Subject: New 50 kg robot for our machining cells

Hello,

We need a floor-standing six-axis industrial robot arm to load castings into machine tools and stack them on pallets. Our people now do this with hoists, over two shifts. We plan for 400 robots a year.

It must carry 50 kg at a reach of 2.4 m, measured from the base axis to the middle of the wrist. The load's centre of gravity lies up to 150 mm ahead of the tool flange and 100 mm off its axis. The machines stand in a ring, so the arm has to turn through a full circle. We need at least 100°/s on the three main axes, 200°/s on the wrist axes, and repeatability of ±0.1 mm. The arm may weigh 750 kg at most.

Our grippers fit ISO 9409-1-100-6-M8. The floor plates are already in place, with eight M20 threads at ±270 by ±213 mm and ±213 by ±270 mm from the centre. The control cabinet is a separate job. It takes three-phase 380 V, and average draw should be about 2 kW. Air by an 8 mm hose, and 24 V with signals for the gripper, must reach the elbow.

The cells are full of coolant mist and chips, so we ask for IP54. If power fails, the arm must hold its load in any position. After a three-week shutdown it must still know where it is. If control is lost and an axis of the three main ones runs into its end of travel at full speed, small parts may be spoiled, but no main part.

Our own works will build it. We are machine builders: we can't take on permanent metal moulds or dies for this run, and a few fitters with one overhead crane do the assembly.

Regards,
Head of Production

# The design

**What the arm has to hold up**

The worst case is the arm stretched level. From J2 the load hangs at 2.48 m (2.13 m to the wrist centre, 0.2 m to the flange, 0.15 m beyond). That is 50 × 9.81 × 2.48 = 1,220 N m. Estimated link masses (upper arm 115 kg, elbow with motors 78, forearm 33, wrist 14) add about 2,280, so J2 holds 3,500 N m at rest. J3 holds about 1,050.

**Where the joints and motors go**

J2 lies 270 mm out and 660 up. The upper arm is 1,085 long. The forearm's axis runs 215 above J3, and the wrist centre is 1,022 along it. Stretched, that gives 270 + 1,085 + √(1,022² + 215²) = 2,399 mm.

| Choice | Alternative at these limits | Why it loses |
|---|---|---|
| J3 motor and reducer at the elbow | Low down, with a parallel link | Takes 36 kg off the elbow, 380 N m at J2, but the link bars J3's 250° of travel |
| No balancer | Spring or gas balancer on J2 | A catalogue reducer rated 3,724 N m covers the estimated 3,500, by 6% |
| Wrist motors above the elbow | Motors in the wrist | 18 kg at 1.02 m adds 180 N m to J3, and a 100 mm square motor swamps a 148 mm wrist |
| Upper arm on one side | Fork round the elbow | A fork needs a second, aligned bearing at the elbow |

The one-sided arm pays in twist: 175 kg hangs about 0.24 m beside its middle, or 410 N m. A closed box section 198 wide at the waist, with 11 mm walls, takes it at 410,000 / (2 × 187 × 106 × 11) = 0.9 MPa of shear.

**Six drives, need against supply**

Motor torque is taken through the gearing at 80%.

| Axis | Ratio | Need at rest, N m | Motor gives | Reducer rated | Speed, °/s |
|---|---|---|---|---|---|
| J1 | 152 | – | 3,400 | 3,136 | 118 |
| J2 | 156 | 3,500 | 4,370 | 3,724 | 115 |
| J3 | 126 | 1,050 | 1,510 | 1,600 | 140 |
| J4 | 124 | 195 | 480 | 490 | 240 |
| J5 | 102 | 195 | 390 | 412 | 250 |
| J6 | 80 | 50 | 310 | 245 | 355 |

J1 only accelerates: about 850 kg m² at full stretch reaches full speed in 0.6 s at rated torque. The reducers are cycloidal, with main bearings of their own, so each link bolts straight to one. J4's bearing sees about 790 N m of tilt at rest against 1,764 allowed. At J3's peak torque I estimate 2,950 against 3,528 momentary, which is a thin margin.

**A full circle, and cables through its middle**

J1's motor stands 120 mm off the axis and drives a hollow reducer through an 18:78 gear pair. That frees the centre for a lined tube of 55 mm bore with nine lines.

A fixed stop can't allow a full turn: a 32 mm dog and a 30 mm stop at 254 mm radius already lose 14°. So the dog swings a lever to either side. It meets a buffer at ±181.5° and iron at ±184°.

**What gives way in a crash**

- J1: the dog is mild steel. Its 32 mm section goes fully plastic at 32³/6 × 355 / 56 = 35 kN. Rated torque puts 12 kN on it, and it starts to yield at 20.
- J2: each buffer stands on an aluminium cup, 40 across with a 3.5 wall: 401 mm² × 195 MPa = 78 kN. Peak torque and weight together give 65. Folding 24 mm takes 1.9 kJ.
- J3: the same idea, 25 across with a 2.5 wall, folds at about 35 kN against 32, which a crush test must confirm.

**Three drives through one forearm**

The J4 motor turns the whole forearm. J5 runs through a steel tube and J6 through a shaft inside it, each to mitre gears in the wrist. Three spur gears carry J6 past the bend. Moving J4 or J5 therefore disturbs the axes beyond, and the controller must correct for it.

The forearm tapers from 116 to 92 with a 10 mm wall. At the J3 peak its root sees 2,950 N m / 81,400 mm³ = 36 MPa, against about 60 that sand-cast A356-T6 bears in fatigue.

**Pieces, materials and processes**

Without permanent moulds, the large shapes are sand cast. They get draft, about 3 mm of stock on machined faces, and openings that hold the cores.

| Pieces | Material | Process |
|---|---|---|
| Base, turret, upper arm | ductile iron | sand cast, milled |
| Elbow housing, forearm, wrist housing and body | aluminium A356 | sand cast, milled |
| Seal rings, forearm collar | aluminium A356 | sand cast, turned |
| Motor plate, wrist cover | aluminium 6061-T6 | milled |
| Reducer caps, neck and bearing sleeves | aluminium 6061-T6 | turned |
| Spur gears and pinions | 16MnCr5 | turned, hobbed, hardened; bores ground, flanks honed |
| Shafts, bend tube, trunnion, idler pin, tool flange | 42CrMo4 | turned; bearing seats ground |
| Swinging stop | 42CrMo4 | milled |
| Stop dog; stop blocks | S355 | turned; flame-cut and milled |
| Crush cups | aluminium 6063-T6 | turned |
| Covers, panel, door, end washers | steel DC01 | laser cut |
| Gaskets | NBR | cut from sheet |
| Cable tube; its liner | ductile iron; acetal | cast and turned; turned |

The upper arm is iron because aluminium in the same outline would bend about 2.4 times as far. Beyond it aluminium wins, since every kilogram there loads J2 and J3 and draws power.

Motors with brakes and absolute encoders, reducers, mitre gears, bearings, seals, buffers and cable fittings are bought.

**Cables and air**

Two sockets and an air union sit on the base's rear panel. One metre of free cable takes J1's ±180°. At J2 and J3 the trunk hangs in a 0.7 m loop of conduit that ends on the joint's axis, so bending the joint only twists it, by up to 180° a metre. Air, 24 V and signals end at a box on the elbow. Nothing electric crosses J4.

**Assembly and service**

The base gets its tube, J1 reducer and seal ring; the crane lowers the turret on, then hangs the upper arm. The wrist and forearm are built on a bench and hung as one unit. Cables, covers and grease come last. Three reamed marks on each axis let a gauge find its zero again after a repair.

**Against the brief**

- 50 kg at 2.4 m: torque met at rest on every axis but J2, where it isn't shown. J2 has only 6% over a static load of estimated masses, and acceleration uses its peak rating. The links must be weighed, and a larger reducer fitted if they bring the load above 3,724 N m. Tilt on the reducers' main bearings is worked out here for J4 alone; the others must be, from the makers' ratings, before release.
- Full circle: met, ±180°.
- Speeds: met on five axes, with 118°/s and 240°/s at the slowest; to be tested on J2. It is geared for 115°/s, but lifting the stretched, loaded arm at 100°/s takes 3,500 × 1.75 / 0.8 = 7.7 kW from a 5.5 kW motor, a short overload of 28 N m at 2,600 rpm. The motor's curve must allow that, or J2 needs a larger one.
- ±0.1 mm: to be tested. Play in J1's gears alone is 0.14 / 97.5 / 35 × 2,400 = 0.1 mm in all, or ±0.05.
- Mass: met by estimate, 600 to 670 kg of the 750 allowed.
- Tool flange (six M8 on 100), floor holes (eight of 22 mm, placed as asked), 380 V: met.
- Average 2 kW: to be tested.
- Air and signals to the elbow: met, by an 8 mm hose and a 7 mm cable.
- IP54: to be tested.
- Holding without power: met; J2's brake holds 50 × 156 = 7,800 N m against 3,500, J3's 2,520 against 1,050, and the wrist's at least 8 × 80 = 640 against 195.
- Position after three weeks: met with fresh cells; 2,500 mAh at 0.6 mA lasts nearly 25 weeks.
- Crash: not shown, and to be tested. The cups of J2 and J3 are sized for the arm's motion and fall; a motor still pushing at peak adds 9,300 / 0.198 × 0.024 = 1.1 kJ at J2, and 0.4 at J3. The stop circuit must cut it in time, or the cups must be longer.
- Two shifts: to be tested, once the reducers' life is worked out from the cells' cycle. The J6 idler's bearing lasts about 9,700 h if it always runs at full speed and rated torque.
- No permanent moulds or dies: met.
- 400 a year: open until the works' hours per robot are worked out.
- A few fitters and one crane: to be tested on the first build.

Other trade-offs: the wrist motors' screw threads open into the gear case, so they need sealant at every motor change. The encoder cells must be changed with the cabinet on, which puts a fitter within the arm's reach. For that work the stop circuit is padlocked open: it drops the brakes and cuts only the drives' power to the motors, since the drives also feed the encoders. It belongs in the cabinet, so I set this as a demand on that job, still to be accepted.

design.py (build123d, millimetres) builds the pieces and their assembly, and ends with product, the parts list, where each made piece names the folder of its shop programs. Its other words: bodies: what moves as one, the first standing still; joins: how the copies of a body hold; joints: a tree, each at 0 in the pose drawn; stops: copies that meet at the end of a range; couples: gears, screws, belts and cables; followers: pushed along until they touch; cables: drawn only; order: each copy with the way it comes from, and how far; show: about six seconds of the product at work; stands: false if it is held, hung or bolted down; mounted: what a wall, door or bench holds; pushed: stays until it is moved on; yearly: how many are made in a year; spec: the ratings, loads, sizes and flows of such a product; drives: what moves each axis; tools: tool points with their payload; tolerances: datums, sizes and fits that matter, by piece. Part 1 of 5:

FILE: design.py
"""Six-axis industrial robot, 50 kg at 2.4 m. It faces -x; the upper arm lies on its far side (+y)."""

import math
from functools import cache
from typing import NamedTuple

from build123d import *


# ---------------------------------------------------------------- axes and pose
SHOULDER_OUT, SHOULDER_UP = 270, 660  # J1 to J2
UPPER_ARM = 1085  # J2 to J3
ELBOW_RISE = 215  # J3 to the forearm's axis
FOREARM = 1022  # J3 to the wrist centre, along the forearm
FLANGE_REACH = 200  # wrist centre to the tool face
LEAN, LIFT, BEND = 29, 2, 90  # upper arm back, forearm up from square, wrist down

ARM = Pos(-SHOULDER_OUT, 0, SHOULDER_UP) * Rot(0, LEAN, 0)  # z along the upper arm
ELBOW = ARM * Pos(0, 0, UPPER_ARM) * Rot(0, LIFT, 0)  # -x along the forearm
ROLL = ELBOW * Pos(0, 0, ELBOW_RISE)  # on the J4 axis
CENTRE = ROLL * Pos(-FOREARM, 0, 0)  # the wrist centre
WRIST = CENTRE * Rot(0, 180 - BEND, 0)  # +x toward the tool

STOCK, DRAFT = 3, 1  # on castings
EDGE_BREAK = 0.3  # on cut edges that a hand meets; it isn't drawn
PLAY, GRIP, LIGHT_GRIP = 0.04, 0.02, 0.01  # off a shaft that slips in; on one that is pressed; under a small bearing


# ---------------------------------------------------------------- work planes, named by the way they look
def up(z, x=0, y=0):
    return Plane((x, y, z), (1, 0, 0), (0, 0, 1))


def down(z, x=0, y=0):
    return Plane((x, y, z), (1, 0, 0), (0, 0, -1))


def far(y, x=0, z=0):
    return Plane((x, y, z), (1, 0, 0), (0, 1, 0))


def near(y, x=0, z=0):
    return Plane((x, y, z), (1, 0, 0), (0, -1, 0))


def rear(x, y=0, z=0):
    return Plane((x, y, z), (0, 1, 0), (1, 0, 0))


def front(x, y=0, z=0):
    return Plane((x, y, z), (0, 1, 0), (-1, 0, 0))


def polar(r, angle):
    return r * math.cos(math.radians(angle)), r * math.sin(math.radians(angle))


def ring(pcd, count, start=None):
    """Points on a bolt circle; they straddle the x axis unless a start is given."""
    return [polar(pcd / 2, (180 / count if start is None else start) + 360 * k / count) for k in range(count)]


def corners(x, y):
    return [(x, y), (-x, y), (-x, -y), (x, -y)]


def flipped(points):
    """The same points, on the plane that looks the other way."""
    return [(x, -y) for x, y in points]


def slope(length, angle=DRAFT):
    return length * math.tan(math.radians(angle))


# ---------------------------------------------------------------- standard sizes
PITCH = {3: 0.5, 4: 0.7, 5: 0.8, 6: 1, 8: 1.25, 10: 1.5, 12: 1.75, 16: 2}
TAP_DRILL = {3: 2.5, 4: 3.3, 5: 4.2, 6: 5, 8: 6.8, 10: 8.5, 12: 10.2, 16: 14}
CLEAR = {3: 3.4, 4: 4.5, 5: 5.5, 6: 6.6, 8: 9, 10: 11, 12: 13.5, 16: 17.5}
HEAD = {3: 5.5, 4: 7, 5: 8.5, 6: 10, 8: 13, 10: 16, 12: 18, 16: 24}  # ISO 4762
SINK = {4: 8, 5: 10, 6: 11, 8: 14, 10: 18, 12: 20, 16: 26}
HEX_KEY = {3: 2.5, 4: 3, 5: 4, 6: 5, 8: 6, 10: 8, 12: 10, 16: 14}
KEY = {12: (4, 2.5, 1.8), 16: (5, 3, 2.3), 19: (6, 3.5, 2.8), 22: (6, 3.5, 2.8), 30: (5, 3, 2.3), 35: (10, 5, 3.3), 55: (6, 3.5, 2.8)}  # DIN 6885: width, depth in shaft, in hub
CIRCLIP = {12: (11.5, 1, 1.1, 16), 15: (14.3, 1, 1.1, 19), 30: (28.6, 1.5, 1.6, 36), 55: (52, 2, 2.15, 63)}  # DIN 471: groove, thickness, groove width, outside
BORE_CLIP = {28: (28.8, 1.2, 1.3, 24.6), 32: (33.7, 1.2, 1.3, 27.5)}  # a snap ring SB without lugs, and DIN 472: groove, thickness, groove width, inside
CORD, THIN_CORD, FINE_CORD = 3, 2, 1.5  # O-rings
FACE_GROOVE = {CORD: (4, 2.3), THIN_CORD: (2.7, 1.5)}  # width, depth
CORNER_GROOVE, FINE_CORNER = 1.4 * THIN_CORD, 1.4 * FINE_CORD  # the chamfer of a pilot that takes an O-ring
GASKET_T, GASKET_SQUEEZED = 1, 0.85
PLUG, SMALL_PLUG, PLUG_PITCH = 10, 8, 1  # DIN 906 taper plugs
PLUG_IN, PLUG_OUT, PORT_THREAD = 6, 2, 10  # how far a plug is in and out when it wedges, and how deep its port is tapped
BONDED_SEAL, CLOSE = {6: (6.7, 10, 1), 8: (8.7, 13, 1), 12: (12.7, 18, 1.5)}, {8: 8.4, 12: 13}  # under a screw's head, and the close hole that leaves its lip a face
LEAD_IN = 20  # the angle of the cone that opens a lip seal, DIN 3760
BOND = 0.02  # off a shaft whose hub is set with retaining compound
MARK_D, MARK_DEPTH = 5, 6  # zero marks


class Motor(NamedTuple):
    """A servo motor stands on z = 0 with its shaft down and its sockets toward +x."""
    flange: float
    plate: float
    length: float
    cap: float
    cap_length: float
    pilot: float
    pilot_length: float
    pcd: float
    bolt: int
    shaft: float
    shaft_length: float
    power_at: float
    signal_at: float
    socket: float


J1_MOTOR = Motor(180, 20, 305, 88, 43, 114.3, 3.2, 200, 12, 35, 79, 166, 250, 38)
J2_MOTOR = J1_MOTOR._replace(length=295, cap_length=85, power_at=135)
J3_MOTOR = Motor(130, 14, 265, 80, 70, 110, 5, 145, 8, 22, 57, 120, 210, 30)
WRIST_MOTOR = Motor(100, 12, 215, 66, 42, 95, 3, 115, 8, 19, 54.5, 100, 172, 28)


class Reducer(NamedTuple):
    """A cycloidal reducer seats with its case flange on z = 0."""
    case: float
    flange: float
    thick: float
    back: float
    ahead: float
    output: float
    face: float
    case_pcd: float
    case_count: int
    case_bolt: int
    out_pcd: float
    out_count: int
    out_bolt: int
    bore: float
    ratio: float

    @property
    def case_holes(self):
        return ring(self.case_pcd, self.case_count)

    @property
    def out_holes(self):
        return ring(self.out_pcd, self.out_count)


# Those of J2, J3, J5 and J6 have the outer sizes of 380N, 160N, 42N and 25N; the hollow ones are proportioned after them
J1_REDUCER = Reducer(350, 392, 35, 28, 47, 320, 78, 370, 16, 12, 290, 30, 16, 130, 35)
J2_REDUCER = Reducer(255, 295, 35, 45, 53, 220, 79, 275, 16, 12, 186, 12, 16, 52, 156)
J3_REDUCER = Reducer(200, 238, 28, 32, 47, 175, 72, 219, 16, 10, 146, 12, 12, 37, 126)
J4_REDUCER = Reducer(182, 222, 20, 24, 38, 150, 58, 202, 16, 8, 118, 12, 10, 60, 79)
J5_REDUCER = Reducer(130, 159, 10, 19, 22, 110, 46, 146, 12, 6, 88, 12, 8, 22, 81)
J6_REDUCER = Reducer(110, 133, 12, 18, 18, 95, 40, 123, 12, 5, 80, 6, 8, 28, 63)
PILOT = 4  # how deep an output sits in its link


class Teeth(NamedTuple):
    module: float
    count: int
    width: float

    @property
    def pitch_d(self):
        return self.module * self.count

    @property
    def tip_d(self):
        return self.module * (self.count + 2)


BACKLASH = 0.07  # off each tooth, as honed
J1_PINION, J1_WHEEL = Teeth(2.5, 18, 24), Teeth(2.5, 78, 22)
WRIST_PINION, FOREARM_WHEEL, WRIST_WHEEL = Teeth(2, 33, 14), Teeth(2, 52, 14), Teeth(2, 42, 14)
SIDE_GEAR = Teeth(1.5, 30, 12)
BEND_MITRE, ROLL_MITRE = Teeth(2, 28, 9), Teeth(2, 17, 7)


# ---------------------------------------------------------------- machined features: each lies under its plane
def rod(plane, d, top, bottom, x=0, y=0):
    """A cylinder from a height above a plane down to another."""
    return Solid.make_cylinder(d / 2, top - bottom, Plane(plane.from_local_coords((x, y, bottom)), plane.x_dir, plane.z_dir))


def lathe(points, plane=Plane.XY, x=0, y=0):
    """The solid that an outline of (diameter, z) sweeps about the plane's normal."""
    outline = Face(Wire.make_polygon([(d / 2, 0, z) for d, z in points]))
    return Solid.revolve(outline, 360, Axis.Z).moved(plane.location * Pos(x, y))


class Flat(NamedTuple):
    """A faced pad: round (a diameter, with a hollow middle) or oblong (length, width)."""
    name: str
    plane: Plane
    size: object
    hollow: float = 0
    stock: float = STOCK + 2

    def solids(self):
        if isinstance(self.size, tuple):
            return [Solid.make_box(*self.size, self.stock).moved(self.plane.location * Pos(-self.size[0] / 2, -self.size[1] / 2))]
        return [rod(self.plane, self.size, self.stock, 0)]


class Seat(NamedTuple):
    """A round recess with a flat floor, opened from a hole of diameter raw. A fit is H7 and has a lead-in."""
    name: str
    plane: Plane
    d: float
    depth: float
    raw: float = 0
    fit: bool = False
    lead: float = 0

    def solids(self):
        mouth = [(self.d + 2 * self.lead, 0), (self.d, -self.lead)] if self.lead else [(self.d, 0)]
        return [lathe([(0, 0), *mouth, (self.d, -self.depth), (0, -self.depth)], self.plane)]


class Groove(NamedTuple):
    """The face groove of an O-ring of this bore."""
    name: str
    plane: Plane
    bore: float
    cord: float = CORD

    def solids(self):
        (width, depth), middle = FACE_GROOVE[self.cord], self.bore + self.cord
        return [lathe([(middle - width, 0), (middle + width, 0), (middle + width, -depth), (middle - width, -depth)], self.plane)]


class Holes(NamedTuple):
    """Drilled, tapped or reamed holes, with a counterbore (diameter, depth) if sink is given. A port has a fine pitch, and is drilled on through its wall."""
    name: str
    plane: Plane
    points: list
    d: float
    depth: float
    kind: str = "drill"
    through: bool = False
    sink: tuple = None
    fine: float = 0
    wall: float = 0

    @property
    def pitch(self):
        return self.fine or PITCH.get(self.d, 0)

    @property
    def drill(self):
        return {"drill": self.d, "tap": self.d - self.fine if self.fine else TAP_DRILL.get(self.d), "ream": round(self.d, 1) - (0.2 if self.d < 13 else 0.5)}[self.kind]

    @property
    def drilled(self):
        """How deep the drill's full diameter goes."""
        return max(self.wall, self.depth + (0 if self.through else {"drill": 0, "tap": 2.5 * self.pitch, "ream": 1}[self.kind]))

    def solids(self):
        outline = [(0, 0), *([(self.sink[0], 0), (self.sink[0], -self.sink[1]), (self.d, -self.sink[1])] if self.sink else [(self.d, 0)]),
                   (self.d, -self.depth)]
        if self.drilled > self.depth:
            outline += [(self.drill, -self.depth), (self.drill, -self.drilled)]
        outline.append((0, -self.drilled - (0 if self.through else slope(self.drill / 2, 31))))
        return [lathe(outline, self.plane, x, y) for x, y in self.points]


class Mark(Holes):
    """A blind hole that is reamed down to the drill's cone."""

    @property
    def drilled(self):
        return self.depth


class SpotFaces(NamedTuple):
    """Seats for screw heads in a cast face."""
    name: str
    plane: Plane
    points: list
    d: float
    depth: float

    def solids(self):
        return [rod(self.plane, self.d, 0, -self.depth, x, y) for x, y in self.points]


class Pocket(NamedTuple):
    """A milled recess, this wide at its narrowest; outline gives its sketch."""
    name: str
    plane: Plane
    outline: object
    depth: float
    width: float

    def solids(self):
        return [Solid.extrude(self.plane * self.outline().face(), -self.plane.z_dir * self.depth)]


class BackFace(NamedTuple):
    """The back of a flange, this far under the plane, faced from outside in to a diameter."""
    name: str
    plane: Plane
    outside: float
    inside: float
    depth: float
    width: float = 6

    def solids(self):
        low, wide = -self.depth - self.width, self.outside + 10
        return [lathe([(self.inside, -self.depth), (wide, -self.depth), (wide, low), (self.inside, low)], self.plane)]


class Keyway(NamedTuple):
    """A closed keyway along z in the +x side of a shaft."""
    shaft: float
    middle: float
    length: float

    @property
    def plane(self):
        return Plane((self.shaft / 2, 0, self.middle), (0, 0, 1), (1, 0, 0))

    def solids(self):
        width, depth, _ = KEY[self.shaft]
        return [Solid.extrude(self.plane.offset(1) * slot(self.length, width), (-depth - 1, 0, 0))]


class Stop(NamedTuple):
    """A dowelled steel block beside a joint. From each end stands a crush cup with a buffer on it, square to the link's lug where that meets it.
    Angles lie on the face that the block is screwed to. Points count from midway between the cups' seats, x toward the first and y outward.."""
    radius: float
    angles: tuple  # where the lug meets the buffers
    height: float  # of their axes
    top: float
    buffer: tuple  # diameter, length, stud
    cup: tuple  # diameter, wall, free length, thickness of its head
    flanks: tuple  # how far the ends reach from those axes: inward, and outward at the first and at the last
    back: tuple
    screws: tuple
    grip: float
    dowels: tuple
    dowel: tuple  # diameter, length, depth in the casting

    @property
    def half(self):
        return (self.angles[1] - self.angles[0]) / 2

    @property
    def seat(self):
        """The middle of the first cup's seat, from the joint."""
        return Vector(polar(self.radius, 90 - self.half)) + Vector(polar(self.buffer[1] + self.cup[2] + self.cup[3], 180 - self.half))

    @property
    def place(self):
        return Rot(0, 0, sum(self.angles) / 2 - 90) * Pos(0, self.seat.Y)

    @property
    def ends(self):
        """The block's two end faces."""
        x, y = polar(1, -self.half)
        return [Plane((side * self.seat.X, 0, self.height), (0, 0, 1), (side * x, y, 0)) for side in (1, -1)]

    def on_face(self, points):
        return [tuple((self.place * Pos(*point)).position)[:2] for point in points]

    def pin(self):
        """A dowel, ground to m6."""
        return sleeve(0, self.dowel[0] + LIGHT_GRIP, self.dowel[1], 1)

    def holes(self, plane):
        """Its holes in the casting; a dowel reamer leaves the pins tight."""
        return [tapped("stop block screws", plane, self.on_face(self.screws), 12, STOP_SCREW - self.grip + 3),
                Holes("stop block dowels", plane, self.on_face(self.dowels), self.dowel[0] - GRIP, self.dowel[2] + 1, "ream")]


STOP_SCREW, CUP_SEAT, BUFFER_STUD = 80, 6, 12  # how long the screws are, how deep a cup sits in its block, and how long a buffer's stud is


def eased(d):
    """A pilot too large for the boring head is milled to the top of H7, so that the mill's scatter still lets the spigot in."""
    return d + (0.05 if d > 250 else 0.04 if d > 180 else 0.03)


def slot(length, width):
    with BuildSketch() as sketch:
        SlotOverall(length, width)
    return sketch.sketch.face()


def tapped(name, plane, points, size, depth, through=False):
    return Holes(name, plane, points, size, depth, "tap", through)


def clearance(name, plane, points, size, depth, sunk=0):
    return Holes(name, plane, points, CLEAR[size], depth, "drill", True, (SINK[size], sunk) if sunk else None)


def zero_marks(*skins):
    """Each axis has three reamed holes, which lie in line at its zero. The two in one link hold a gauge, with one round and two diamond pins,
    parallel to the axis; its last pin enters the other link only within 0.05 mm of zero."""
    return [Mark("zero mark", skin.offset(1), [(0, 0)], MARK_D, MARK_DEPTH + 1, "ream") for skin in skins]


def grease_ports(name, plane, points, size, wall):
    """Ways through a wall, tapped for a nipple or a taper plug."""
    return Holes(name, plane, points, size, min(wall, PORT_THREAD), "tap", wall <= PORT_THREAD, fine=PLUG_PITCH, wall=wall)


def lead_in(rise):
    """The length of a seal's lead-in cone that rises so much in diameter."""
    return round(rise / 2 / slope(1, LEAD_IN))


def machine(features):
    """Cuts the features from the part that is being built."""
    add([solid for feature in features for solid in feature.solids()], mode=Mode.SUBTRACT)


def drafted(sketch, above, below, angle=DRAFT):
    """A sketch on the parting plane, drawn out to both sides with draft."""
    face = sketch.face()
    way = face.normal_at()
    halves = [Solid.extrude_taper(face, way * length, angle) for length in (above, -below) if length]
    return halves[0].fuse(*halves[1:]) if halves[1:] else halves[0]


def crowned(shape, *planes):
    """Pares ends that stand square to the parting: each falls away with draft from its plane's x axis."""
    fall = slope(250, 1.1 * DRAFT)
    ridge = Face(Wire.make_polygon([(-400, -250, -fall), (-400, 0, 0), (-400, 250, -fall), (-400, 250, 12), (-400, -250, 12)]))
    return shape.cut(*(Solid.extrude(ridge, (800, 0, 0)).moved(plane.location) for plane in planes))


def block(x0, x1, y0, y1, z0, z1):
    return Solid.make_box(x1 - x0, y1 - y0, z1 - z0, Plane((x0, y0, z0)))


# ================================================================ base
BASE_TOP, BASE_WALL, BASE_PARTING = 252, 12, 20
DRUM_D, DRUM_FOOT, DRUM_CORNER = 430, 466, 135  # round at the top, a rounded square below
PLATE, PLATE_LOW, PLATE_HIGH = 250, 4, 28  # half width, underside, top
FOOT_TIP, FOOT_HEEL, FOOT_ROOT, FOOT_CORNER, FOOT_HIGH, FOOT_BLEND = 303, 155, 105, 45, 38, 80
ANCHOR_FAR, ANCHOR_NEAR, ANCHOR_D, FOOT_DOWEL = 270, 213, 22, 257  # holes for M20 anchors
BOX_NECK, BOX_HALF, BOX_FLARE, BOX_END, BOX_TOP = 105, 168, (318, 368), 432, 243
WINDOW = (280, 160)  # in the box's rear face
WINDOW_Z = (BASE_PARTING + BOX_TOP) / 2
POST_FRONT, POST_BACK, POST_HALF, POST_TOP = 325, 398, 85, 320
SHELF_R, SHELF_HALF, SHELF_TOP = 274, 82, 316  # before the post: the two cheeks of the swinging stop, hollowed for the dog to pass
STOP_PIVOT, STOP_SEAT, PIVOT_D, PIVOT_LENGTH, LEVER_T, LEVER_WIDTH, LEVER_NOSE = 368, 246, 16, 40, 24, 30, 126
LEVER_SWING, LEVER_HARD, LEVER_BUFFER = 19, 24, 34  # it touches a buffer, and then lies on the iron; how far along it the buffer stands
PIVOT_SINK, STOP_FLOOR = PIVOT_LENGTH - LEVER_T - 0.2, 30
BUFFER_D, BUFFER_LENGTH, BUFFER_SINK = 30, 22, 7
BUFFER_AT = Vector(STOP_PIVOT, 0) + Vector(polar(LEVER_BUFFER, 180 - LEVER_SWING)) + Vector(polar((LEVER_WIDTH + BUFFER_D) / 2, 90 - LEVER_SWING))
J1_BUFFERS = [(BUFFER_AT.X, BUFFER_AT.Y), (BUFFER_AT.X, -BUFFER_AT.Y)]
SHELF_PAD, SHELF_PAD_SIZE = near(-SHELF_HALF - 4, 282, 297), 22  # for a cable clip; it runs down to the box
EYEBOLTS = corners(275, 170)  # threads for four M16 eyebolts, by which the folded robot is lifted
FLOOR_LOW, FLOOR_TOP = 191, 205  # under the J1 reducer
BOTTOM_HOLE, BOTTOM_PLATE_D, BOTTOM_SEAT = 360, 410, 10
TUBE_D, TUBE_BORE, TUBE_FLANGE, TUBE_FLANGE_T = 70, 62, 116, 8
TUBE_SCREWS, BOTTOM_SCREWS, J1_RING_SCREWS = ring(100, 4), ring(386, 6), ring(414, 4)
PANEL_SCREWS = [*corners(152, 94), (0, 94), (0, -94)]
ANCHORS = corners(ANCHOR_FAR, ANCHOR_NEAR) + corners(ANCHOR_NEAR, ANCHOR_FAR)
FLOOR_PLUGS, J1_DRAIN = ring(240, 3, 60), Plane((*polar(DRUM_D / 2 + 6.5, 45), FLOOR_TOP + 9), (0, 0, 1), (1, 1, 0))
EARTH_BOSS = rear(372, -115, WINDOW_Z + 25)  # inside the box
TUBE_RING = 78  # O-ring bore


def box_outline(z, inset=0, end=BOX_END + STOCK):
    """The connector box seen from above."""
    neck, half, (a, b) = BOX_NECK - inset, BOX_HALF - inset, (x + inset / 2 for x in BOX_FLARE)
    side = [(100, neck), (a, neck), (b, half), (end, half)]
    with BuildSketch(up(z)) as sketch:
        Polygon(*flipped(side), *side[::-1], align=None)
        fillet([v for v in sketch.vertices() if a - 1 < v.X < b + 1], 30)
    return sketch.sketch


def drum(low, high, inset=0):
    """The base's drum between two heights."""
    sections = []
    for z in (low, high):
        share = (z - PLATE_HIGH) / (BASE_TOP - 20 - PLATE_HIGH)
        width = DRUM_FOOT + (DRUM_D - 4 - DRUM_FOOT) * share - 2 * inset
        corner = DRUM_CORNER + (DRUM_D / 2 - 6 - DRUM_CORNER) * share - inset
        with BuildSketch(up(z)) as sketch:
            RectangleRounded(width, width, corner)
        sections.append(sketch.sketch.face().outer_wire())
    return Solid.make_loft(sections, ruled=True)


@cache
def base_outside():
    foot = [(FOOT_ROOT, PLATE - 4), (FOOT_HEEL, FOOT_TIP), (FOOT_TIP - FOOT_CORNER, FOOT_TIP)]
    foot += [(y, x) for x, y in foot[::-1]] + [(FOOT_ROOT + 40, FOOT_ROOT + 40)]
    with BuildPart() as base:
        with BuildSketch(up(BASE_PARTING)) as plate:  # it flares into the feet
            flare = [(FOOT_ROOT + 4, PLATE), (FOOT_HEEL - 10, FOOT_TIP - 12), (PLATE, PLATE), (FOOT_TIP - 12, FOOT_HEEL - 10), (PLATE, FOOT_ROOT + 4)]
            Polygon(*[Vector(point).rotate(Axis.Z, 90 * k) for k in range(4) for point in flare[::-1]], align=None)
            fillet([v for v in plate.vertices() if min(abs(v.X), abs(v.Y)) < FOOT_ROOT + 10], FOOT_BLEND)
        extrude(amount=PLATE_HIGH - BASE_PARTING, taper=2)
        extrude(plate.sketch, amount=PLATE_LOW - BASE_PARTING, taper=2)
        with BuildSketch(up(BASE_PARTING), mode=Mode.PRIVATE) as pad:
            Polygon(*foot[::-1], align=None)
            fillet(pad.vertices(), 14)
        with PolarLocations(0, 4):
            add(drafted(up(BASE_PARTING) * pad.sketch_local, FOOT_HIGH - BASE_PARTING, BASE_PARTING + STOCK, 2))
        add(drum(PLATE_HIGH - 1, BASE_TOP - 20))
        add(lathe([(0, BASE_TOP - 50), (DRUM_D, BASE_TOP - 50), (DRUM_D - 2, BASE_TOP + STOCK), (0, BASE_TOP + STOCK)]))
        box = drafted(box_outline(BASE_PARTING, end=BOX_END + STOCK + 2), BOX_TOP - BASE_PARTING, 0, DRAFT * 0.9)
        add(box.fillet(5, box.edges().group_by(Axis.Z)[-1]))
        post_foot = up(BOX_TOP - 1, (POST_FRONT - STOCK + POST_BACK) / 2)
        with BuildSketch(mode=Mode.PRIVATE) as post:
            RectangleRounded(POST_BACK - POST_FRONT + STOCK, 2 * POST_HALF, 10)
        post = drafted(post_foot * post.sketch, POST_TOP - BOX_TOP + 1, 0)
        add(post.fillet(5, post.edges().group_by(Axis.Z)[-1]))
        with BuildSketch(up(BOX_TOP - 1)) as shelf:
            with Locations((POST_FRONT + 10, 0)):
                Rectangle(100, 2 * SHELF_HALF, align=(Align.MAX, Align.CENTER))
            Circle(SHELF_R, mode=Mode.SUBTRACT)
            fillet(shelf.vertices().group_by(Axis.X)[0], 4)
        extrude(amount=SHELF_TOP - BOX_TOP + 1, taper=DRAFT)
        with BuildSketch(up(BOX_TOP - 1, SHELF_PAD.origin.X, SHELF_PAD.origin.Y + 5)):
            RectangleRounded(SHELF_PAD_SIZE + 2, 12, 2)
        extrude(amount=SHELF_PAD.origin.Z + SHELF_PAD_SIZE / 2 - BOX_TOP + 1, taper=DRAFT)
    return base.part


@cache
def base_core():
    """The room inside the drum and the box, with its way out through the bottom, the floor and the rear."""
    with BuildPart() as core:
        add(drum(PLATE_HIGH, FLOOR_LOW, BASE_WALL))
        fillet(core.edges().filter_by(Plane.XY), 6)
        low, high = BASE_PARTING + BASE_WALL, BOX_TOP - BASE_WALL
        room = drafted(box_outline(low, BASE_WALL + 1, BOX_END - 14), high - low, 0) - rod(Plane.XY, DRUM_D, BASE_TOP, FLOOR_LOW - 8)
        add(room - rod(EARTH_BOSS, 24, STOCK, -45))
        with BuildSketch(up(BOX_TOP, (DRUM_D / 2 + POST_BACK) / 2)):  # the roof is thick under the stop, and has a boss for its pivot
            RectangleRounded(POST_BACK - DRUM_D / 2 + 30, 2 * BOX_NECK, 20)
        extrude(amount=STOP_SEAT - STOP_FLOOR - BOX_TOP, taper=10, mode=Mode.SUBTRACT)
        add(lathe([(0, STOP_SEAT - 50), (2 * PIVOT_D, STOP_SEAT - 50), (3 * PIVOT_D, STOP_SEAT), (0, STOP_SEAT)], x=STOP_PIVOT), mode=Mode.SUBTRACT)
        with BuildSketch(rear(BOX_END - 30, 0, WINDOW_Z)):
            RectangleRounded(*WINDOW, 20)
        extrude(amount=40)
        add(lathe([(0, -STOCK - 30), (BOTTOM_HOLE - 3, -STOCK - 30), (BOTTOM_HOLE, BASE_PARTING), (BOTTOM_HOLE, PLATE_HIGH + 1), (0, PLATE_HIGH + 1)]))
        add(rod(Plane.XY, TUBE_D - 2 * STOCK, FLOOR_TOP + 12, FLOOR_LOW - 1))
    return core.part


@cache
def base_hollows():
    """The pan under the reducer and the room between the stop's cheeks, which the top of the mould forms."""
    d = J1_REDUCER.case - 2 * STOCK
    wedge = offset(stop_room(), -STOCK - 1.5, mode=Mode.PRIVATE)
    return [lathe([(0, BASE_TOP + 9), (d, BASE_TOP + 9), (d - 3, FLOOR_TOP + 6), (d - 15, FLOOR_TOP), (TUBE_FLANGE + 20, FLOOR_TOP),
                   (TUBE_FLANGE + 10, FLOOR_TOP + 2 * STOCK), (0, FLOOR_TOP + 2 * STOCK)]),
            drafted(up(STOP_SEAT + STOCK, STOP_PIVOT) * wedge, POST_TOP - STOP_SEAT, 0, -DRAFT)]


def stop_room():
    """A wedge about the pivot, whose walls take the swinging stop's flanks."""
    apex, reach = LEVER_WIDTH / 2 / math.sin(math.radians(LEVER_HARD)), SHELF_R - 32 - STOP_PIVOT
    half = slope(apex - reach, LEVER_HARD)
    with BuildSketch() as room:
        Polygon((apex, 0), (reach, half), (reach, -half), align=None)
        fillet(room.vertices().group_by(Axis.X)[0], 9)
        fillet(room.vertices().sort_by(Axis.X)[-1], LEVER_WIDTH / 2 - 1)
    return room.sketch


TUBE_SEAT = FLOOR_TOP + STOCK
BASE_CUTS = [
    *[Flat("foot", down(0, x, y), (FOOT_TIP - FOOT_ROOT + 10,) * 2) for x, y in corners(*[(FOOT_TIP + FOOT_ROOT) / 2] * 2)],
    Seat("bottom plate recess", down(-STOCK), BOTTOM_PLATE_D + 2, BOTTOM_SEAT + STOCK, BOTTOM_HOLE - 4),
    tapped("bottom plate screws", down(BOTTOM_SEAT), BOTTOM_SCREWS, 6, 11),
    Holes("anchor holes", down(0), ANCHORS, ANCHOR_D, FOOT_HIGH, through=True),
    Holes("foot dowel holes", down(0), corners(FOOT_DOWEL, FOOT_DOWEL), 16, FOOT_HIGH, "ream", True),
    Flat("reducer face", up(BASE_TOP), DRUM_D + 2, J1_REDUCER.case - 10),
    Seat("reducer pilot", up(BASE_TOP), eased(J1_REDUCER.case), J1_REDUCER.back + 2, J1_REDUCER.case - 10, True, CORNER_GROOVE),
    Seat("cable tube face", up(TUBE_SEAT + STOCK), TUBE_FLANGE + 24, STOCK, TUBE_D - 8),
    Seat("cable tube pilot", up(TUBE_SEAT), TUBE_D, TUBE_SEAT - FLOOR_LOW + 1, TUBE_D - 8, True, 0.5),
    Groove("cable tube O-ring", up(TUBE_SEAT), TUBE_RING),
    tapped("cable tube screws", up(TUBE_SEAT), TUBE_SCREWS, 6, 11),
    Holes("floor plugs", up(FLOOR_TOP), FLOOR_PLUGS, PLUG, FLOOR_TOP - FLOOR_LOW, "tap", True, fine=PLUG_PITCH),
    grease_ports("drain plug", J1_DRAIN, [(0, 0)], PLUG, (DRUM_D - J1_REDUCER.case) / 2 + 16)._replace(depth=PORT_THREAD + 4),
    tapped("reducer screws", up(BASE_TOP), J1_REDUCER.case_holes, 12, 24),
    tapped("seal ring screws", up(BASE_TOP), J1_RING_SCREWS, 6, 14),
    Pocket("swinging stop seat", up(POST_TOP + 1, STOP_PIVOT), stop_room, POST_TOP + 1 - STOP_SEAT, 90),
    *[Seat("buffer bay", up(POST_TOP + 1, x, y), BUFFER_D + 0.2, POST_TOP + 1 - STOP_SEAT) for x, y in J1_BUFFERS],
    tapped("buffer screws", up(STOP_SEAT), J1_BUFFERS, 6, 12),
    tapped("clip pad", SHELF_PAD.offset(1), [(0, 0)], 6, 11),
    tapped("eyebolt threads", down(0), EYEBOLTS, 16, FOOT_HIGH, True),
    Holes("stop pivot", up(STOP_SEAT), [(STOP_PIVOT, 0)], 12, PIVOT_SINK + 21, "tap", sink=(PIVOT_D, PIVOT_SINK)),
    SpotFaces("anchor and eyebolt spot faces", up(FOOT_HIGH), ANCHORS + EYEBOLTS, 38, 2),
    Flat("panel face", rear(BOX_END, 0, WINDOW_Z), (2 * BOX_HALF + 4, BOX_TOP - BASE_PARTING + 4), stock=STOCK + 3),
    tapped("panel screws", rear(BOX_END, 0, WINDOW_Z), PANEL_SCREWS, 6, 10),
    SpotFaces("earth face", EARTH_BOSS.offset(STOCK), [(0, 0)], 26, STOCK),
    tapped("earth screw", EARTH_BOSS, [(0, 0)], 6, 13),
]
BASE_MARKS = zero_marks(far(DRUM_D / 2 - 0.5, 0, BASE_TOP - 9))


def make_base():
    with BuildPart() as base:
        add(base_outside())
        add([base_core(), *base_hollows()], mode=Mode.SUBTRACT)
        machine(BASE_CUTS + BASE_MARKS)
    return base.part


# ================================================================ turret
TURRET_LOW, DISC_TOP, DISC_D, DISC_EDGE, APRON_TOP = 325, 400, 436, 22, 357
HUB_D, DISH_D, HUB_RELIEF = 336, 300, -110
CHEEK_NEAR, CHEEK_FAR, DISH_FLOOR, J2_MOTOR_FACE = -60, 60, -42, -52
TOE_X, TOE_NEAR, TOE_FAR, RIB, WEB = -285, -100, 85, 18, 18  # the web reaches from there to the far face
THROAT, THROAT_ANGLE = (-312, 452), 228  # the front rib sweeps from the hub through the throat to the toe
BACK_RIB, BACK_RIB_NEAR, BLEND = (-128, -101), -24, 8
J1_OFFSET, J1_ANGLE = (J1_PINION.pitch_d + J1_WHEEL.pitch_d) / 2, -98
J1_X, J1_Y = polar(J1_OFFSET, J1_ANGLE)
PEDESTAL_D, STOOL, STOOL_LOW, J1_MOTOR_FACE = 132, 176, 471, 491
J1_OUTPUT = BASE_TOP + J1_REDUCER.face
J1_BOLT_SEAT = 398
J1_BOLTS = [polar(J1_REDUCER.out_pcd / 2, a) for a in (-48, -36, -24, 0, 24, 48, 72, 96, 120, 132, 144, 180, 192, 204, 216)]
FIXTURE_HOLES, FIXTURE_D = [polar(J1_REDUCER.out_pcd / 2, a) for a in (-12, 60, 108)], 7
GEAR_ROOM, GEAR_ROOM_TOP, FEED_RIB = 208, 360, 100
HEEL_POCKET, HEEL_POCKET_AT = (70, 24), (-190, 12)
CENTRE_BEARING, CENTRE_BEARING_Z = (85, 110, 13), 363  # 6817
TUBE_SEAL, TUBE_SEAL_Z = (TUBE_D, 90, 10), 380
MOTOR_SEAL, SHAFT_HOLE = (50, 72, 8), 56  # of J2
PINION_BEARING, PINION_BEARING_Z, PINION_SEAL, PINION_HOLE = (55, 63, 20), 381, (55, 72, 8), 65  # HK5520, just over the J1 pinion's teeth
FLOAT = 1  # beside the sliding ring of a bearing that doesn't locate its shaft
BOSS_D, BOSS_TOP, BOSS_BORE = 96, 413, TUBE_D + 2  # round the cables' way out
MOTOR_RING = 122  # O-ring bore
DOG_X, DOG_D, DOG_LENGTH = -254, 32, 67
DOG_SHANK, DOG_SEAT, DOG_GROOVE, DOG_BOSS, DOG_BOSS_TOP = 42, 80, 54, -40, 420  # the toe is solid round its seat, to that y and z
DOG_SCREW = near(DOG_BOSS, DOG_X, TURRET_LOW + DOG_GROOVE)
J2_STOP = Stop(198, (22, 100), 46, 72, (50, 25, 10), (40, 3.5, 36, 10), (26, 26, 26), ((55, 42), (-55, 42)), ((22, -4), (-22, -4), (0, 24)), 53, ((43, 19), (-43, 19)), (20, 50, 24))
CLAMP_SEAT, CLAMP_SCREWS = up(J1_BOLT_SEAT, 0, 178), [(40, 0), (-40, 0)]  # of the trunk's clamp
J2_RING_SCREWS, J2_PLUGS = ring(317, 4), ring(230, 2, 90)
SHOULDER_FAR, SHOULDER_NEAR = far(CHEEK_FAR, -SHOULDER_OUT, SHOULDER_UP), near(J2_MOTOR_FACE, -SHOULDER_OUT, SHOULDER_UP)


def cheek_outline(inset=0):
    """The cheek seen along J2: the hub, the front rib down to the toe, and the back."""
    hub = Vector(-SHOULDER_OUT, SHOULDER_UP)
    start, low, back = hub + Vector(polar(HUB_D / 2 - inset, THROAT_ANGLE)), TURRET_LOW - 2 - inset, sum(BACK_RIB) / 2 + 3 * inset
    with BuildSketch(mode=Mode.PRIVATE) as sketch:
        with BuildLine():
            ThreePointArc(start, (THROAT[0] + inset * 0.9, THROAT[1] + inset * 0.4), (TOE_X + inset, low))
            Polyline((TOE_X + inset, low), (back, low), (back, SHOULDER_UP), hub, start)
        make_face()
    return sketch.sketch


def cheek_pocket(floor, *sill):
    """A rounded pocket in the cheek's near side, behind the front rib and over a sill of (x, z)."""
    with BuildSketch(near(TOE_NEAR - 1), mode=Mode.PRIVATE) as mouth:
        Polygon((-SHOULDER_OUT - HUB_D, sill[0][1]), *sill, (sill[-1][0], SHOULDER_UP - 20), (-SHOULDER_OUT - HUB_D, SHOULDER_UP - 20), align=None)
        add(cheek_outline(RIB), mode=Mode.INTERSECT)
        fillet(mouth.vertices(), 2 * BLEND)
    pocket = drafted(mouth.sketch, 0, floor - TOE_NEAR + 1)
    return pocket.fillet(BLEND, pocket.faces().sort_by(Axis.Y)[-1].edges())


def back_rib():
    """The rib at the back of the cheek, and the web beside it, blended into the disc."""
    (inner, outer), lean, web = BACK_RIB, lambda y: slope(abs(y), 3), BACK_RIB[0] - 45
    with BuildPart() as rib:
        add(block(web - 14, outer + 14, BACK_RIB_NEAR - 14, CHEEK_FAR + STOCK + 14, DISC_TOP, DISC_TOP + 1))
        with BuildSketch(up(DISC_TOP + 1)) as plan:
            Polygon((outer, 0), (outer - lean(CHEEK_FAR + STOCK), CHEEK_FAR + STOCK), (web, CHEEK_FAR + STOCK), (web, WEB), (inner, WEB),
                    (inner + lean(WEB - BACK_RIB_NEAR), BACK_RIB_NEAR), (outer - lean(BACK_RIB_NEAR), BACK_RIB_NEAR), align=None)
            fillet([v for v in plan.vertices() if v.X != inner], BLEND)
            fillet([v for v in plan.vertices() if v.X == inner], 2 * BLEND)
        extrude(amount=SHOULDER_UP - DISC_TOP)
        fillet(rib.faces().filter_by(Plane.XY).sort_by(Axis.Z)[1].inner_wires()[0].edges(), 1.5 * BLEND)
    return rib.part


@cache
def turret_outside():
    tangent = polar(DISC_D / 2 - 1, 180 + math.degrees(math.atan2(TOE_NEAR, TOE_X) + math.pi + math.acos((DISC_D / 2 - 1) / math.hypot(TOE_X, TOE_NEAR))))
    with BuildPart() as turret:
        # cheek: a thick web on the far side, with a rib at its front and one at its back, flaring toward the toe
        add(drafted(near(0) * cheek_outline(), -TOE_NEAR + 5, TOE_FAR + 5))
        with BuildSketch(rear(0)):
            with BuildLine():
                TangentArc((CHEEK_NEAR + 1, 520), (TOE_NEAR, TURRET_LOW - 5), tangent=(0, -1))
                Line((TOE_NEAR, TURRET_LOW - 5), (TOE_FAR, TURRET_LOW - 5))
                TangentArc((CHEEK_FAR + STOCK, 420), (TOE_FAR, TURRET_LOW - 5), tangent=(0, -1))
                Polyline((CHEEK_FAR + STOCK, 420), (CHEEK_FAR + STOCK, SHOULDER_UP + 9), (CHEEK_NEAR + 1, SHOULDER_UP + 9), (CHEEK_NEAR + 1, 520))
            make_face()
        extrude(amount=-500, mode=Mode.INTERSECT)
        fillet([e for e in turret.edges() if e.center().X < TOE_X and abs(e.center().Y) > 50 and e.bounding_box().size.Z > 20 and e.center().Z < SHOULDER_UP - 110], 5)
        add([cheek_pocket(WEB, (DOG_X + DOG_SHANK, DOG_BOSS_TOP), (DOG_X + 2 * DOG_SHANK, DOG_BOSS_TOP - 30), (0, DOG_BOSS_TOP - 30)),
             cheek_pocket(DOG_BOSS, (0, APRON_TOP - 2))], mode=Mode.SUBTRACT)
        add(back_rib())
        # hub, dished round the motor's pad
        depth = CHEEK_FAR - CHEEK_NEAR
        add(lathe([(0, STOCK), (HUB_D, STOCK), (HUB_D + 2.4, -CHEEK_FAR), (HUB_D, -depth + 2), (HUB_D - 4, -depth), (0, -depth)], SHOULDER_FAR))
        dish = near(DISH_FLOOR, -SHOULDER_OUT, SHOULDER_UP)
        add(lathe([(0, 30), (DISH_D + 2, 30), (DISH_D, 3), (DISH_D - 6, 0), (0, 0)], dish), mode=Mode.SUBTRACT)
        with BuildSketch(up(SHOULDER_UP - 80)):  # the rim is pared where the J1 motor is lowered past it
            Polygon((HUB_RELIEF - 1.5, -70), (-90, -70), (-90, -8), (HUB_RELIEF, -24), align=None)
        extrude(amount=160, mode=Mode.SUBTRACT)
        with BuildSketch(dish.offset(-1)):
            RectangleRounded(J2_MOTOR.flange + 8, J2_MOTOR.flange + 8, 18)
        extrude(amount=DISH_FLOOR - J2_MOTOR_FACE + 1 + STOCK, taper=3)
        # disc, crowned for draft, and the apron from it to the toe
        with BuildSketch(Plane.XZ) as disc:
            Polygon((0, TURRET_LOW - 7), (DISC_D / 2, TURRET_LOW - 7), (DISC_D / 2, DISC_TOP + 4), (0, DISC_TOP + 4), align=None)
            fillet(disc.vertices().group_by(Axis.X)[-1].sort_by(Axis.Y)[-1], DISC_EDGE)
        add(crowned(revolve(axis=Axis.Z, mode=Mode.PRIVATE), up(DISC_TOP + 3), down(TURRET_LOW - 6)))
        with BuildPart() as apron:
            with BuildSketch(up(TURRET_LOW - 9)):
                Polygon((TOE_X + 3, TOE_NEAR + 1), tangent, (tangent[0], -tangent[1]), (TOE_X + 3, TOE_FAR - 1), align=None)
            extrude(amount=60)
            with BuildSketch(rear(0)):
                Polygon((-220, TURRET_LOW - 1), (0, TURRET_LOW - 4.5), (220, TURRET_LOW - 1), (220, APRON_TOP - 2),
                        (0, APRON_TOP + 2), (-220, APRON_TOP - 2), align=None)
            extrude(amount=-400, mode=Mode.INTERSECT)
        # boss for the cables' insert, and pedestal of the J1 motor
        for d, share in ((BOSS_D, 0), (56, 0.4)):
            add(crowned(rod(Plane.XY, d, BOSS_TOP + 2, DISC_TOP - 4, share * J1_X, share * J1_Y), up(BOSS_TOP)))
        add(lathe([(0, DISC_TOP - 9), (PEDESTAL_D + 8, DISC_TOP - 9), (PEDESTAL_D + 8, DISC_TOP + 2), (PEDESTAL_D, DISC_TOP + 7),
                   (PEDESTAL_D, STOOL_LOW + 1), (0, STOOL_LOW + 1)], x=J1_X, y=J1_Y))
        with BuildSketch(up(STOOL_LOW, J1_X, J1_Y)):
            RectangleRounded(STOOL, STOOL, 14)
        extrude(amount=J1_MOTOR_FACE + STOCK - STOOL_LOW)
    return turret.part


@cache
def turret_cores():
    """The gear room and lightening channel under the disc, and the reducer's room in the hub."""
    low = TURRET_LOW - 8
    with BuildPart() as under:
        add(lathe([(0, low), (GEAR_ROOM + 2, low), (GEAR_ROOM, GEAR_ROOM_TOP), (CENTRE_BEARING[1] - 6, GEAR_ROOM_TOP), (CENTRE_BEARING[1] - 7, TUBE_SEAL_Z - 7),
                   (TUBE_D - 4, TUBE_SEAL_Z - 7), (TUBE_D - 4, BOSS_TOP + 6), (0, BOSS_TOP + 6)]))
        add(rod(Plane.XY, PINION_HOLE - 8, J1_MOTOR_FACE + 30, low, J1_X, J1_Y))
        channel = lathe([(338, low), (410, low), (407, DISC_TOP - 30), (388, DISC_TOP - 16), (352, DISC_TOP - 16), (340, DISC_TOP - 24)])
        add(channel - block(-300, -160, -TOE_FAR, TOE_FAR, low - 1, DISC_TOP) - block(-FEED_RIB / 2, FEED_RIB / 2, 0, DISC_D, low - 1, DISC_TOP))
        with BuildSketch(up(low, *HEEL_POCKET_AT)):  # under the cheek, between the dog and the reducer
            SlotOverall(*HEEL_POCKET, rotation=90)
        pocket = extrude(amount=DISC_TOP - 22 - low, taper=DRAFT, mode=Mode.PRIVATE)
        add(pocket.fillet(BLEND, pocket.edges().group_by(Axis.Z)[-1]))
    wall = CHEEK_FAR - DISH_FLOOR - 20
    with BuildPart() as hub:
        add(lathe([(0, 30), (J2_REDUCER.case - 6, 30), (J2_REDUCER.case - 9, -wall + 6), (J2_REDUCER.case - 21, -wall), (0, -wall)], SHOULDER_FAR))
        for x, y in ring(J2_MOTOR.pcd, 4):
            add(lathe([(0, -wall - 1), (44, -wall - 1), (34, -wall + 12), (0, -wall + 12)], SHOULDER_FAR, x, y), mode=Mode.SUBTRACT)
        add(rod(SHOULDER_NEAR, SHAFT_HOLE - 6, 30, -40))
    return [under.part, hub.part]


def motor_seat(plane, motor, seal, hole, wall, bore, through=0):
    """Pilot, oil seal, shaft hole, O-ring and threads for a servo motor."""
    step = motor.pilot_length + 1
    return [
        Seat("motor pilot", plane, eased(motor.pilot), step, hole - 8, True, 0.5),
        Seat("oil seal seat", plane.offset(-step), seal[1], seal[2] + 6, hole - 8, True, 1),
        Seat("shaft hole", plane.offset(-step - seal[2] - 6), hole, wall - step - seal[2] - 6, hole - 8),
        Groove("motor O-ring", plane, bore),
        tapped("motor screws", plane, ring(motor.pcd, 4), motor.bolt, through or 2 * motor.bolt, bool(through)),
    ]


J1_STOOL = up(J1_MOTOR_FACE, J1_X, J1_Y)
SIDE_PLUG = near(J1_Y - PEDESTAL_D / 2 + 2, J1_X, DISC_TOP + 24)
CENTRE_SEAT_TOP, PINION_SEAT_TOP = CENTRE_BEARING_Z + CENTRE_BEARING[2] + FLOAT, PINION_BEARING_Z + PINION_BEARING[2] + 1
TURRET_CUTS = [
    Flat("underside", down(TURRET_LOW, (TOE_X + DISC_D / 2) / 2), (DISC_D / 2 - TOE_X + 8, DISC_D + 4), stock=7),
    Seat("reducer pilot", down(TURRET_LOW), eased(J1_REDUCER.output), J1_OUTPUT - TURRET_LOW, GEAR_ROOM, True, 1),
    Seat("bearing seat", down(GEAR_ROOM_TOP), CENTRE_BEARING[1], CENTRE_SEAT_TOP - GEAR_ROOM_TOP, TUBE_D - 4, True, 1),
    Seat("tube seal seat", down(CENTRE_SEAT_TOP), TUBE_SEAL[1], TUBE_SEAL_Z + TUBE_SEAL[2] - CENTRE_SEAT_TOP, TUBE_D - 4, True, 1),
    Seat("tube hole", down(TUBE_SEAL_Z + TUBE_SEAL[2]), BOSS_BORE, BOSS_TOP + 1 - TUBE_SEAL_Z - TUBE_SEAL[2], TUBE_D - 4),
    Holes("reducer bolts", down(J1_OUTPUT), flipped(J1_BOLTS), CLEAR[16], DISC_TOP + 3 - J1_OUTPUT, through=True),
    Holes("fixture holes", down(J1_OUTPUT), flipped(FIXTURE_HOLES), FIXTURE_D, DISC_TOP + 3 - J1_OUTPUT, through=True),
    Seat("stop dog seat", down(TURRET_LOW, DOG_X), DOG_SHANK, DOG_SEAT, 0, True, 0.5),
    Flat("J1 motor face", J1_STOOL, (STOOL + 2, STOOL + 2)),
    *motor_seat(J1_STOOL, J1_MOTOR, PINION_SEAL, PINION_HOLE, J1_MOTOR_FACE - PINION_SEAT_TOP, MOTOR_RING, J1_MOTOR_FACE - STOOL_LOW),
    Seat("pinion bearing seat", up(PINION_SEAT_TOP, J1_X, J1_Y), PINION_BEARING[1] - 2 * GRIP, PINION_SEAT_TOP - PINION_BEARING_Z, PINION_HOLE - 8, True),
    SpotFaces("bolt spot faces", up(DISC_TOP + 4), J1_BOLTS, SINK[16], DISC_TOP + 4 - J1_BOLT_SEAT),
    SpotFaces("clamp seats", CLAMP_SEAT.offset(STOCK), CLAMP_SCREWS, 18, STOCK),
    tapped("clamp screws", CLAMP_SEAT, CLAMP_SCREWS, 6, 12),
    Flat("J2 reducer face", SHOULDER_FAR, 2 * (J2_STOP.radius + 51), J2_REDUCER.case - 10),
    Seat("J2 reducer pilot", SHOULDER_FAR, eased(J2_REDUCER.case), J2_REDUCER.back + 2, J2_REDUCER.case - 10, True, CORNER_GROOVE),
    tapped("J2 reducer screws", SHOULDER_FAR, J2_REDUCER.case_holes, 12, 24),
    tapped("seal ring screws", SHOULDER_FAR, J2_RING_SCREWS, 6, 14),
    *J2_STOP.holes(SHOULDER_FAR),
    Seat("J2 motor face", SHOULDER_NEAR.offset(STOCK), DISH_D - 46, STOCK, SHAFT_HOLE - 8),
    *motor_seat(SHOULDER_NEAR, J2_MOTOR, MOTOR_SEAL, SHAFT_HOLE, 32, MOTOR_RING),
    grease_ports("grease plugs", near(DISH_FLOOR, -SHOULDER_OUT, SHOULDER_UP), J2_PLUGS, PLUG, 21),
    Seat("grease plug face", SIDE_PLUG.offset(3), 24, 3),
    grease_ports("J1 grease plug", SIDE_PLUG, [(0, 0)], PLUG, PEDESTAL_D / 2 - 1 - PINION_HOLE / 2),
]
DOG_THREAD = tapped("stop dog screw", DOG_SCREW, [(0, 0)], 8, 1 - DOG_BOSS - DOG_SHANK / 2, True)
TURRET_MARKS = zero_marks(*(far(DISC_D / 2, 0, TURRET_LOW + z) for z in (8, 53)),
                          *(front(-SHOULDER_OUT - HUB_D / 2 - 0.5, CHEEK_FAR - y, SHOULDER_UP) for y in (10, 90)))


def make_turret():
    with BuildPart() as turret:
        add(turret_outside())
        add(turret_cores(), mode=Mode.SUBTRACT)
        machine([*TURRET_CUTS, DOG_THREAD, *TURRET_MARKS])
    return turret.part


# ================================================================ upper arm
ARM_ROOT_R, ARM_TIP_R, ARM_FLANK_R, ARM_EDGE, ARM_WALL, ARM_PARTING = 150, 122, 4000, 20, 11, 218
ARM_NEAR = [(140, 140), (183, 500), (187, UPPER_ARM - 130)]  # (y, z) of the face toward the turret
ARM_FAR = [(245, 115), (281, 260), (308, 480), (298, 710), (262, UPPER_ARM - 100)]
J2_OUTPUT, ELBOW_FAR = CHEEK_FAR + J2_REDUCER.face, 114
J3_OUTPUT = ELBOW_FAR + J3_REDUCER.face
J2_BOLT_SEAT, J3_BOLT_SEAT = 160, 205
J2_LUG, J3_LUG = (171, 225, -33, 20, 78), (141, 173, -22, 20, 150)  # radii, angles from the arm's axis, y; each covers its buffers
LUG_WALL, LUG_END, LUG_ROOF = 14, 6, 19  # J2's is cored from the arm: its walls, the degrees left at its ends, and its roof
ARM_PLUGS = ring(44, 2, 0)
ARM_MARK_SKINS = front(1 - ARM_ROOT_R, 178), rear(ARM_TIP_R, 220, UPPER_ARM)
TAB_X, TAB_Z, TAB_Y = -75, 191, J2_LUG[-1] - 5


class Hatch(NamedTuple):
    """An opening in the arm's far side, and its cover.."""
    z: float
    y: float
    hole: float
    cover: float
    screws: int

    @property
    def plane(self):
        return far(self.y, 0, self.z)

    @property
    def points(self):
        return ring((self.hole + self.cover) / 2, self.screws)

SHOULDER_HATCH, MID_HATCH, ELBOW_HATCH = Hatch(0, 248, 220, 256, 6), Hatch(520, 312, 100, 136, 4), Hatch(UPPER_ARM, 265, 172, 208, 6)
HATCHES = SHOULDER_HATCH, MID_HATCH, ELBOW_HATCH


def arm_body(inset=0):
    """The waisted, bowed beam; with an inset, the room inside it."""
    a, b, flank = ARM_ROOT_R - inset, ARM_TIP_R - inset, ARM_FLANK_R + inset
    z = ((flank + a) ** 2 - (flank + b) ** 2 + UPPER_ARM ** 2) / (2 * UPPER_ARM)
    centre, tip = Vector(math.sqrt((flank + a) ** 2 - z * z), z), Vector(0, UPPER_ARM)
    low, waist, high = centre.normalized() * a, centre - Vector(flank, 0), tip + (centre - tip).normalized() * b
    other = lambda p: Vector(-p.X, p.Y)
    with BuildSketch(mode=Mode.PRIVATE) as outline:
        with BuildLine():
            ThreePointArc(low, waist, high)
            ThreePointArc(high, (0, UPPER_ARM + b), other(high))
            ThreePointArc(other(high), other(waist), other(low))
            ThreePointArc(other(low), (0, -a), low)
        make_face()
    with BuildPart() as beam:
        add(drafted(near(ARM_PARTING) * outline.sketch_local, 100, 110, 1.5))
        with BuildSketch(rear(0)):
            with BuildLine():
                sides = [[(y + way * inset, z) for y, z in side] for side, way in ((ARM_NEAR, 1), (ARM_FAR, -1))]
                for side in sides:
                    Spline(*side, tangents=[(0, 1), (0, 1)])
                for k, z in ((0, -200), (-1, UPPER_ARM + 200)):
                    Polyline(sides[0][k], (sides[0][k][0], z), (sides[1][k][0], z), sides[1][k])
            make_face()
        extrude(amount=200, both=True, mode=Mode.INTERSECT)
        broad = [f for f in beam.faces() if abs(f.normal_at().Y) > 0.8]
        fillet([e for f in broad for e in f.edges() if abs(e.length - 2 * abs(e.position_at(0).X)) > 0.01 or e.geom_type != GeomType.LINE], ARM_EDGE - inset)
    return beam.part


def lug(plane, inner, outer, start, end, y, way):
    """A stop lug: part of a ring about a joint, standing from y to a plane inside the arm."""
    at = lambda r, a: (polar(r, a)[1], way * polar(r, a)[0])
    with BuildSketch(mode=Mode.PRIVATE) as sketch:
        with BuildLine():
            for r in (inner, outer):
                ThreePointArc(at(r, start), at(r, (start + end) / 2), at(r, end))
            for a in (start, end):
                Line(at(inner, a), at(outer, a))
        make_face()
        fillet(sketch.vertices(), 4)
    return Solid.extrude_taper((plane.offset(plane.origin.Y - y) * sketch.sketch_local).face(), Vector(0, plane.origin.Y - y, 0), -DRAFT)


def hub_relief(reducer):
    """The cast hollow inside the ring that a reducer's output seats on."""
    return 0.6 * reducer.output


@cache
def arm_outside():
    with BuildPart() as arm:
        add(arm_body())
        for reducer, face, z in ((J2_REDUCER, J2_OUTPUT, 0), (J3_REDUCER, J3_OUTPUT, UPPER_ARM)):
            pad, relief = near(face, 0, z), hub_relief(reducer)
            add(lathe([(0, PILOT + STOCK), (reducer.output + 26, PILOT + STOCK), (reducer.output + 30, -5), (0, -5)], pad))
            add(lathe([(0, 9), (relief, 9), (relief - 2, 1), (relief - 8, -2), (0, -2)], pad), mode=Mode.SUBTRACT)
        for hatch in HATCHES:
            add(lathe([(0, STOCK), (hatch.cover, STOCK), (hatch.cover + 3, -16), (0, -16)], hatch.plane))
        add(lug(near(J2_BOLT_SEAT + 12), *J2_LUG, 1))
        add(lug(near(ARM_PARTING, 0, UPPER_ARM), *J3_LUG, -1))
        with BuildSketch(near(J2_LUG[-1] + 1, TAB_X, TAB_Z)):  # tab for a cable clamp
            with Locations(Rot(0, 0, LEAN)):
                RectangleRounded(20, 30, 4)
        extrude(amount=J2_LUG[-1] + 1 - TAB_Y, taper=2)
    return arm.part


@cache
def arm_core():
    with BuildPart() as core:
        add(arm_body(ARM_WALL))
        inner, outer, start, end, y = J2_LUG
        add(lug(near(J2_BOLT_SEAT + 12), inner + LUG_WALL, outer - LUG_WALL, start + LUG_END, end - LUG_END, y + LUG_ROOF, 1))
        for reducer, seat, z in ((J2_REDUCER, J2_BOLT_SEAT, 0), (J3_REDUCER, J3_BOLT_SEAT, UPPER_ARM)):
            inner, outer = reducer.out_pcd - 2.4 * reducer.out_bolt, reducer.output + 14
            add(lathe([(0, -30), (outer + 8, -30), (outer, STOCK), (inner, STOCK), (inner - 16, -6), (0, -6)], far(seat, 0, z)), mode=Mode.SUBTRACT)
        for hatch in HATCHES:
            add(lathe([(0, 0), (hatch.cover + 12, 0), (hatch.cover - 4, -19), (0, -19)], hatch.plane), mode=Mode.SUBTRACT)
            add(lathe([(0, 30), (hatch.hole - 2, 30), (hatch.hole, -24), (0, -24)], hatch.plane))
        add([lathe([(0, 0), (26, 0), (16, -ARM_WALL - 4), (0, -ARM_WALL - 4)], skin) for skin in ARM_MARK_SKINS], mode=Mode.SUBTRACT)  # pads behind the zero marks
    return core.part


def arm_earth(reducer, seat, hatch):
    """The seat of an earth lug, between two of a hub's bolts.."""
    return far(seat, reducer.out_pcd / 2 - 1.2 * reducer.out_bolt + 4, hatch.z)


def arm_hub(name, reducer, face, seat, hatch):
    plane, earth = near(face - PILOT, 0, hatch.z), arm_earth(reducer, seat, hatch)
    return [
        Seat(name + " pilot", plane.offset(STOCK), eased(reducer.output), PILOT + STOCK, hub_relief(reducer) - 8, True, STOCK + 0.5),
        Seat(name + " face", plane.offset(STOCK), reducer.output + 32, STOCK, reducer.output - 1),
        grease_ports("grease plugs", far(seat - 6, 0, hatch.z), ARM_PLUGS, PLUG, seat - 8 - face),
        Holes(name + " bolts", plane.offset(-PILOT), reducer.out_holes, CLEAR[reducer.out_bolt], seat + STOCK - face, through=True),
        SpotFaces(name + " bolt spot faces", far(seat + STOCK, 0, hatch.z), reducer.out_holes, SINK[reducer.out_bolt], STOCK),
        SpotFaces(name + " earth face", earth.offset(STOCK), [(0, 0)], 18, STOCK),
        tapped(name + " earth screw", earth, [(0, 0)], 6, 12),
    ]


ARM_CUTS = [
    *[cut for h in HATCHES for cut in (Flat("cover face", h.plane, h.cover + 6, h.hole - 4), tapped("cover screws", h.plane, h.points, 6, 11))],
    *arm_hub("shoulder", J2_REDUCER, J2_OUTPUT, J2_BOLT_SEAT, SHOULDER_HATCH),
    *arm_hub("elbow", J3_REDUCER, J3_OUTPUT, J3_BOLT_SEAT, ELBOW_HATCH),
    tapped("clamp tab", near(TAB_Y), [(TAB_X, TAB_Z)], 10, 14),
]
ARM_MARKS = zero_marks(*ARM_MARK_SKINS)


def make_upper_arm():
    with BuildPart() as arm:
        add(arm_outside())
        add(arm_core(), mode=Mode.SUBTRACT)
        machine(ARM_CUTS + ARM_MARKS)
    return arm.part


# ================================================================ elbow housing
ELBOW_HUB_D, ELBOW_NEAR, ELBOW_PARTING, HUB_FLAT = 286, 45, 78, 117
CASE_FRONT, CASE_FLOOR, PLATE_FACE, MOTOR_PLATE_T = -228, -188, -108, 16
CASE_REAR = PLATE_FACE - MOTOR_PLATE_T  # the motor plate seats on the metal
CASE_LOW, CASE_TOP, CASE_EAVES = 108, 354, 34
GUSSET_KNEE, GUSSET_FOOT, GUSSET_WALL = 75, -110, 22
J3_MOTOR_FACE, J3_SEAL, J3_SHAFT_HOLE, J3_MOTOR_RING = 43, (35, 52, 7), 40, 116
WRIST_MESHES = (FOREARM_WHEEL, 90), (WRIST_WHEEL, 218), (WRIST_WHEEL, 322)  # the motors of J4, J5 and J6: the gear that each drives, and its angle seen from the rear
WRIST_MOTORS = [polar((WRIST_PINION.pitch_d + wheel.pitch_d) / 2, angle) for wheel, angle in WRIST_MESHES]
SUMP_SCREW = (0, -86)
PLATE_SCREWS = [*((y, z) for z in (-75, -17, 22, 88) for y in (105, -105)), (62, 124), (-62, 124), SUMP_SCREW]
PLATE_DOWELS = [(105, 55), (-105, 42)]
COLLAR_SCREWS = [J4_REDUCER.case_holes[k] for k in (1, 6, 9, 14)]  # four of the case's holes pass the collar's screws from the rear
J4_SCREWS = [hole for hole in J4_REDUCER.case_holes if hole not in COLLAR_SCREWS]
J4_WINDOW = J4_REDUCER.out_pcd + 22  # behind the reducer, for the forearm's bolts
J3_RING_SCREWS, J3_PLUGS = ring(258, 4), [(0, -82), (82, 0)]
J3_STOP = Stop(157, (194, 257), 52, 69, (30, 22, 8), (25, 2.5, 24, 8), (20, 80, 20), ((56, 86), (-10, 58)), ((11, -2), (42, 38)), 57, ((26, 17), (55, 63)), (16, 40, 20))
CASE_FILL, CASE_DRAIN = near(-ELBOW_FAR, -165, ELBOW_RISE + 43), far(ELBOW_FAR, -165, ELBOW_RISE - 38)
JUNCTION, JUNCTION_AT, JUNCTION_SCREWS = (90, 130, 60), (-175, 268), corners(36, 52)  # distribution box
CASE_NOSE, CASE_BACK = front(CASE_FRONT, 0, ELBOW_RISE), rear(CASE_REAR, 0, ELBOW_RISE)
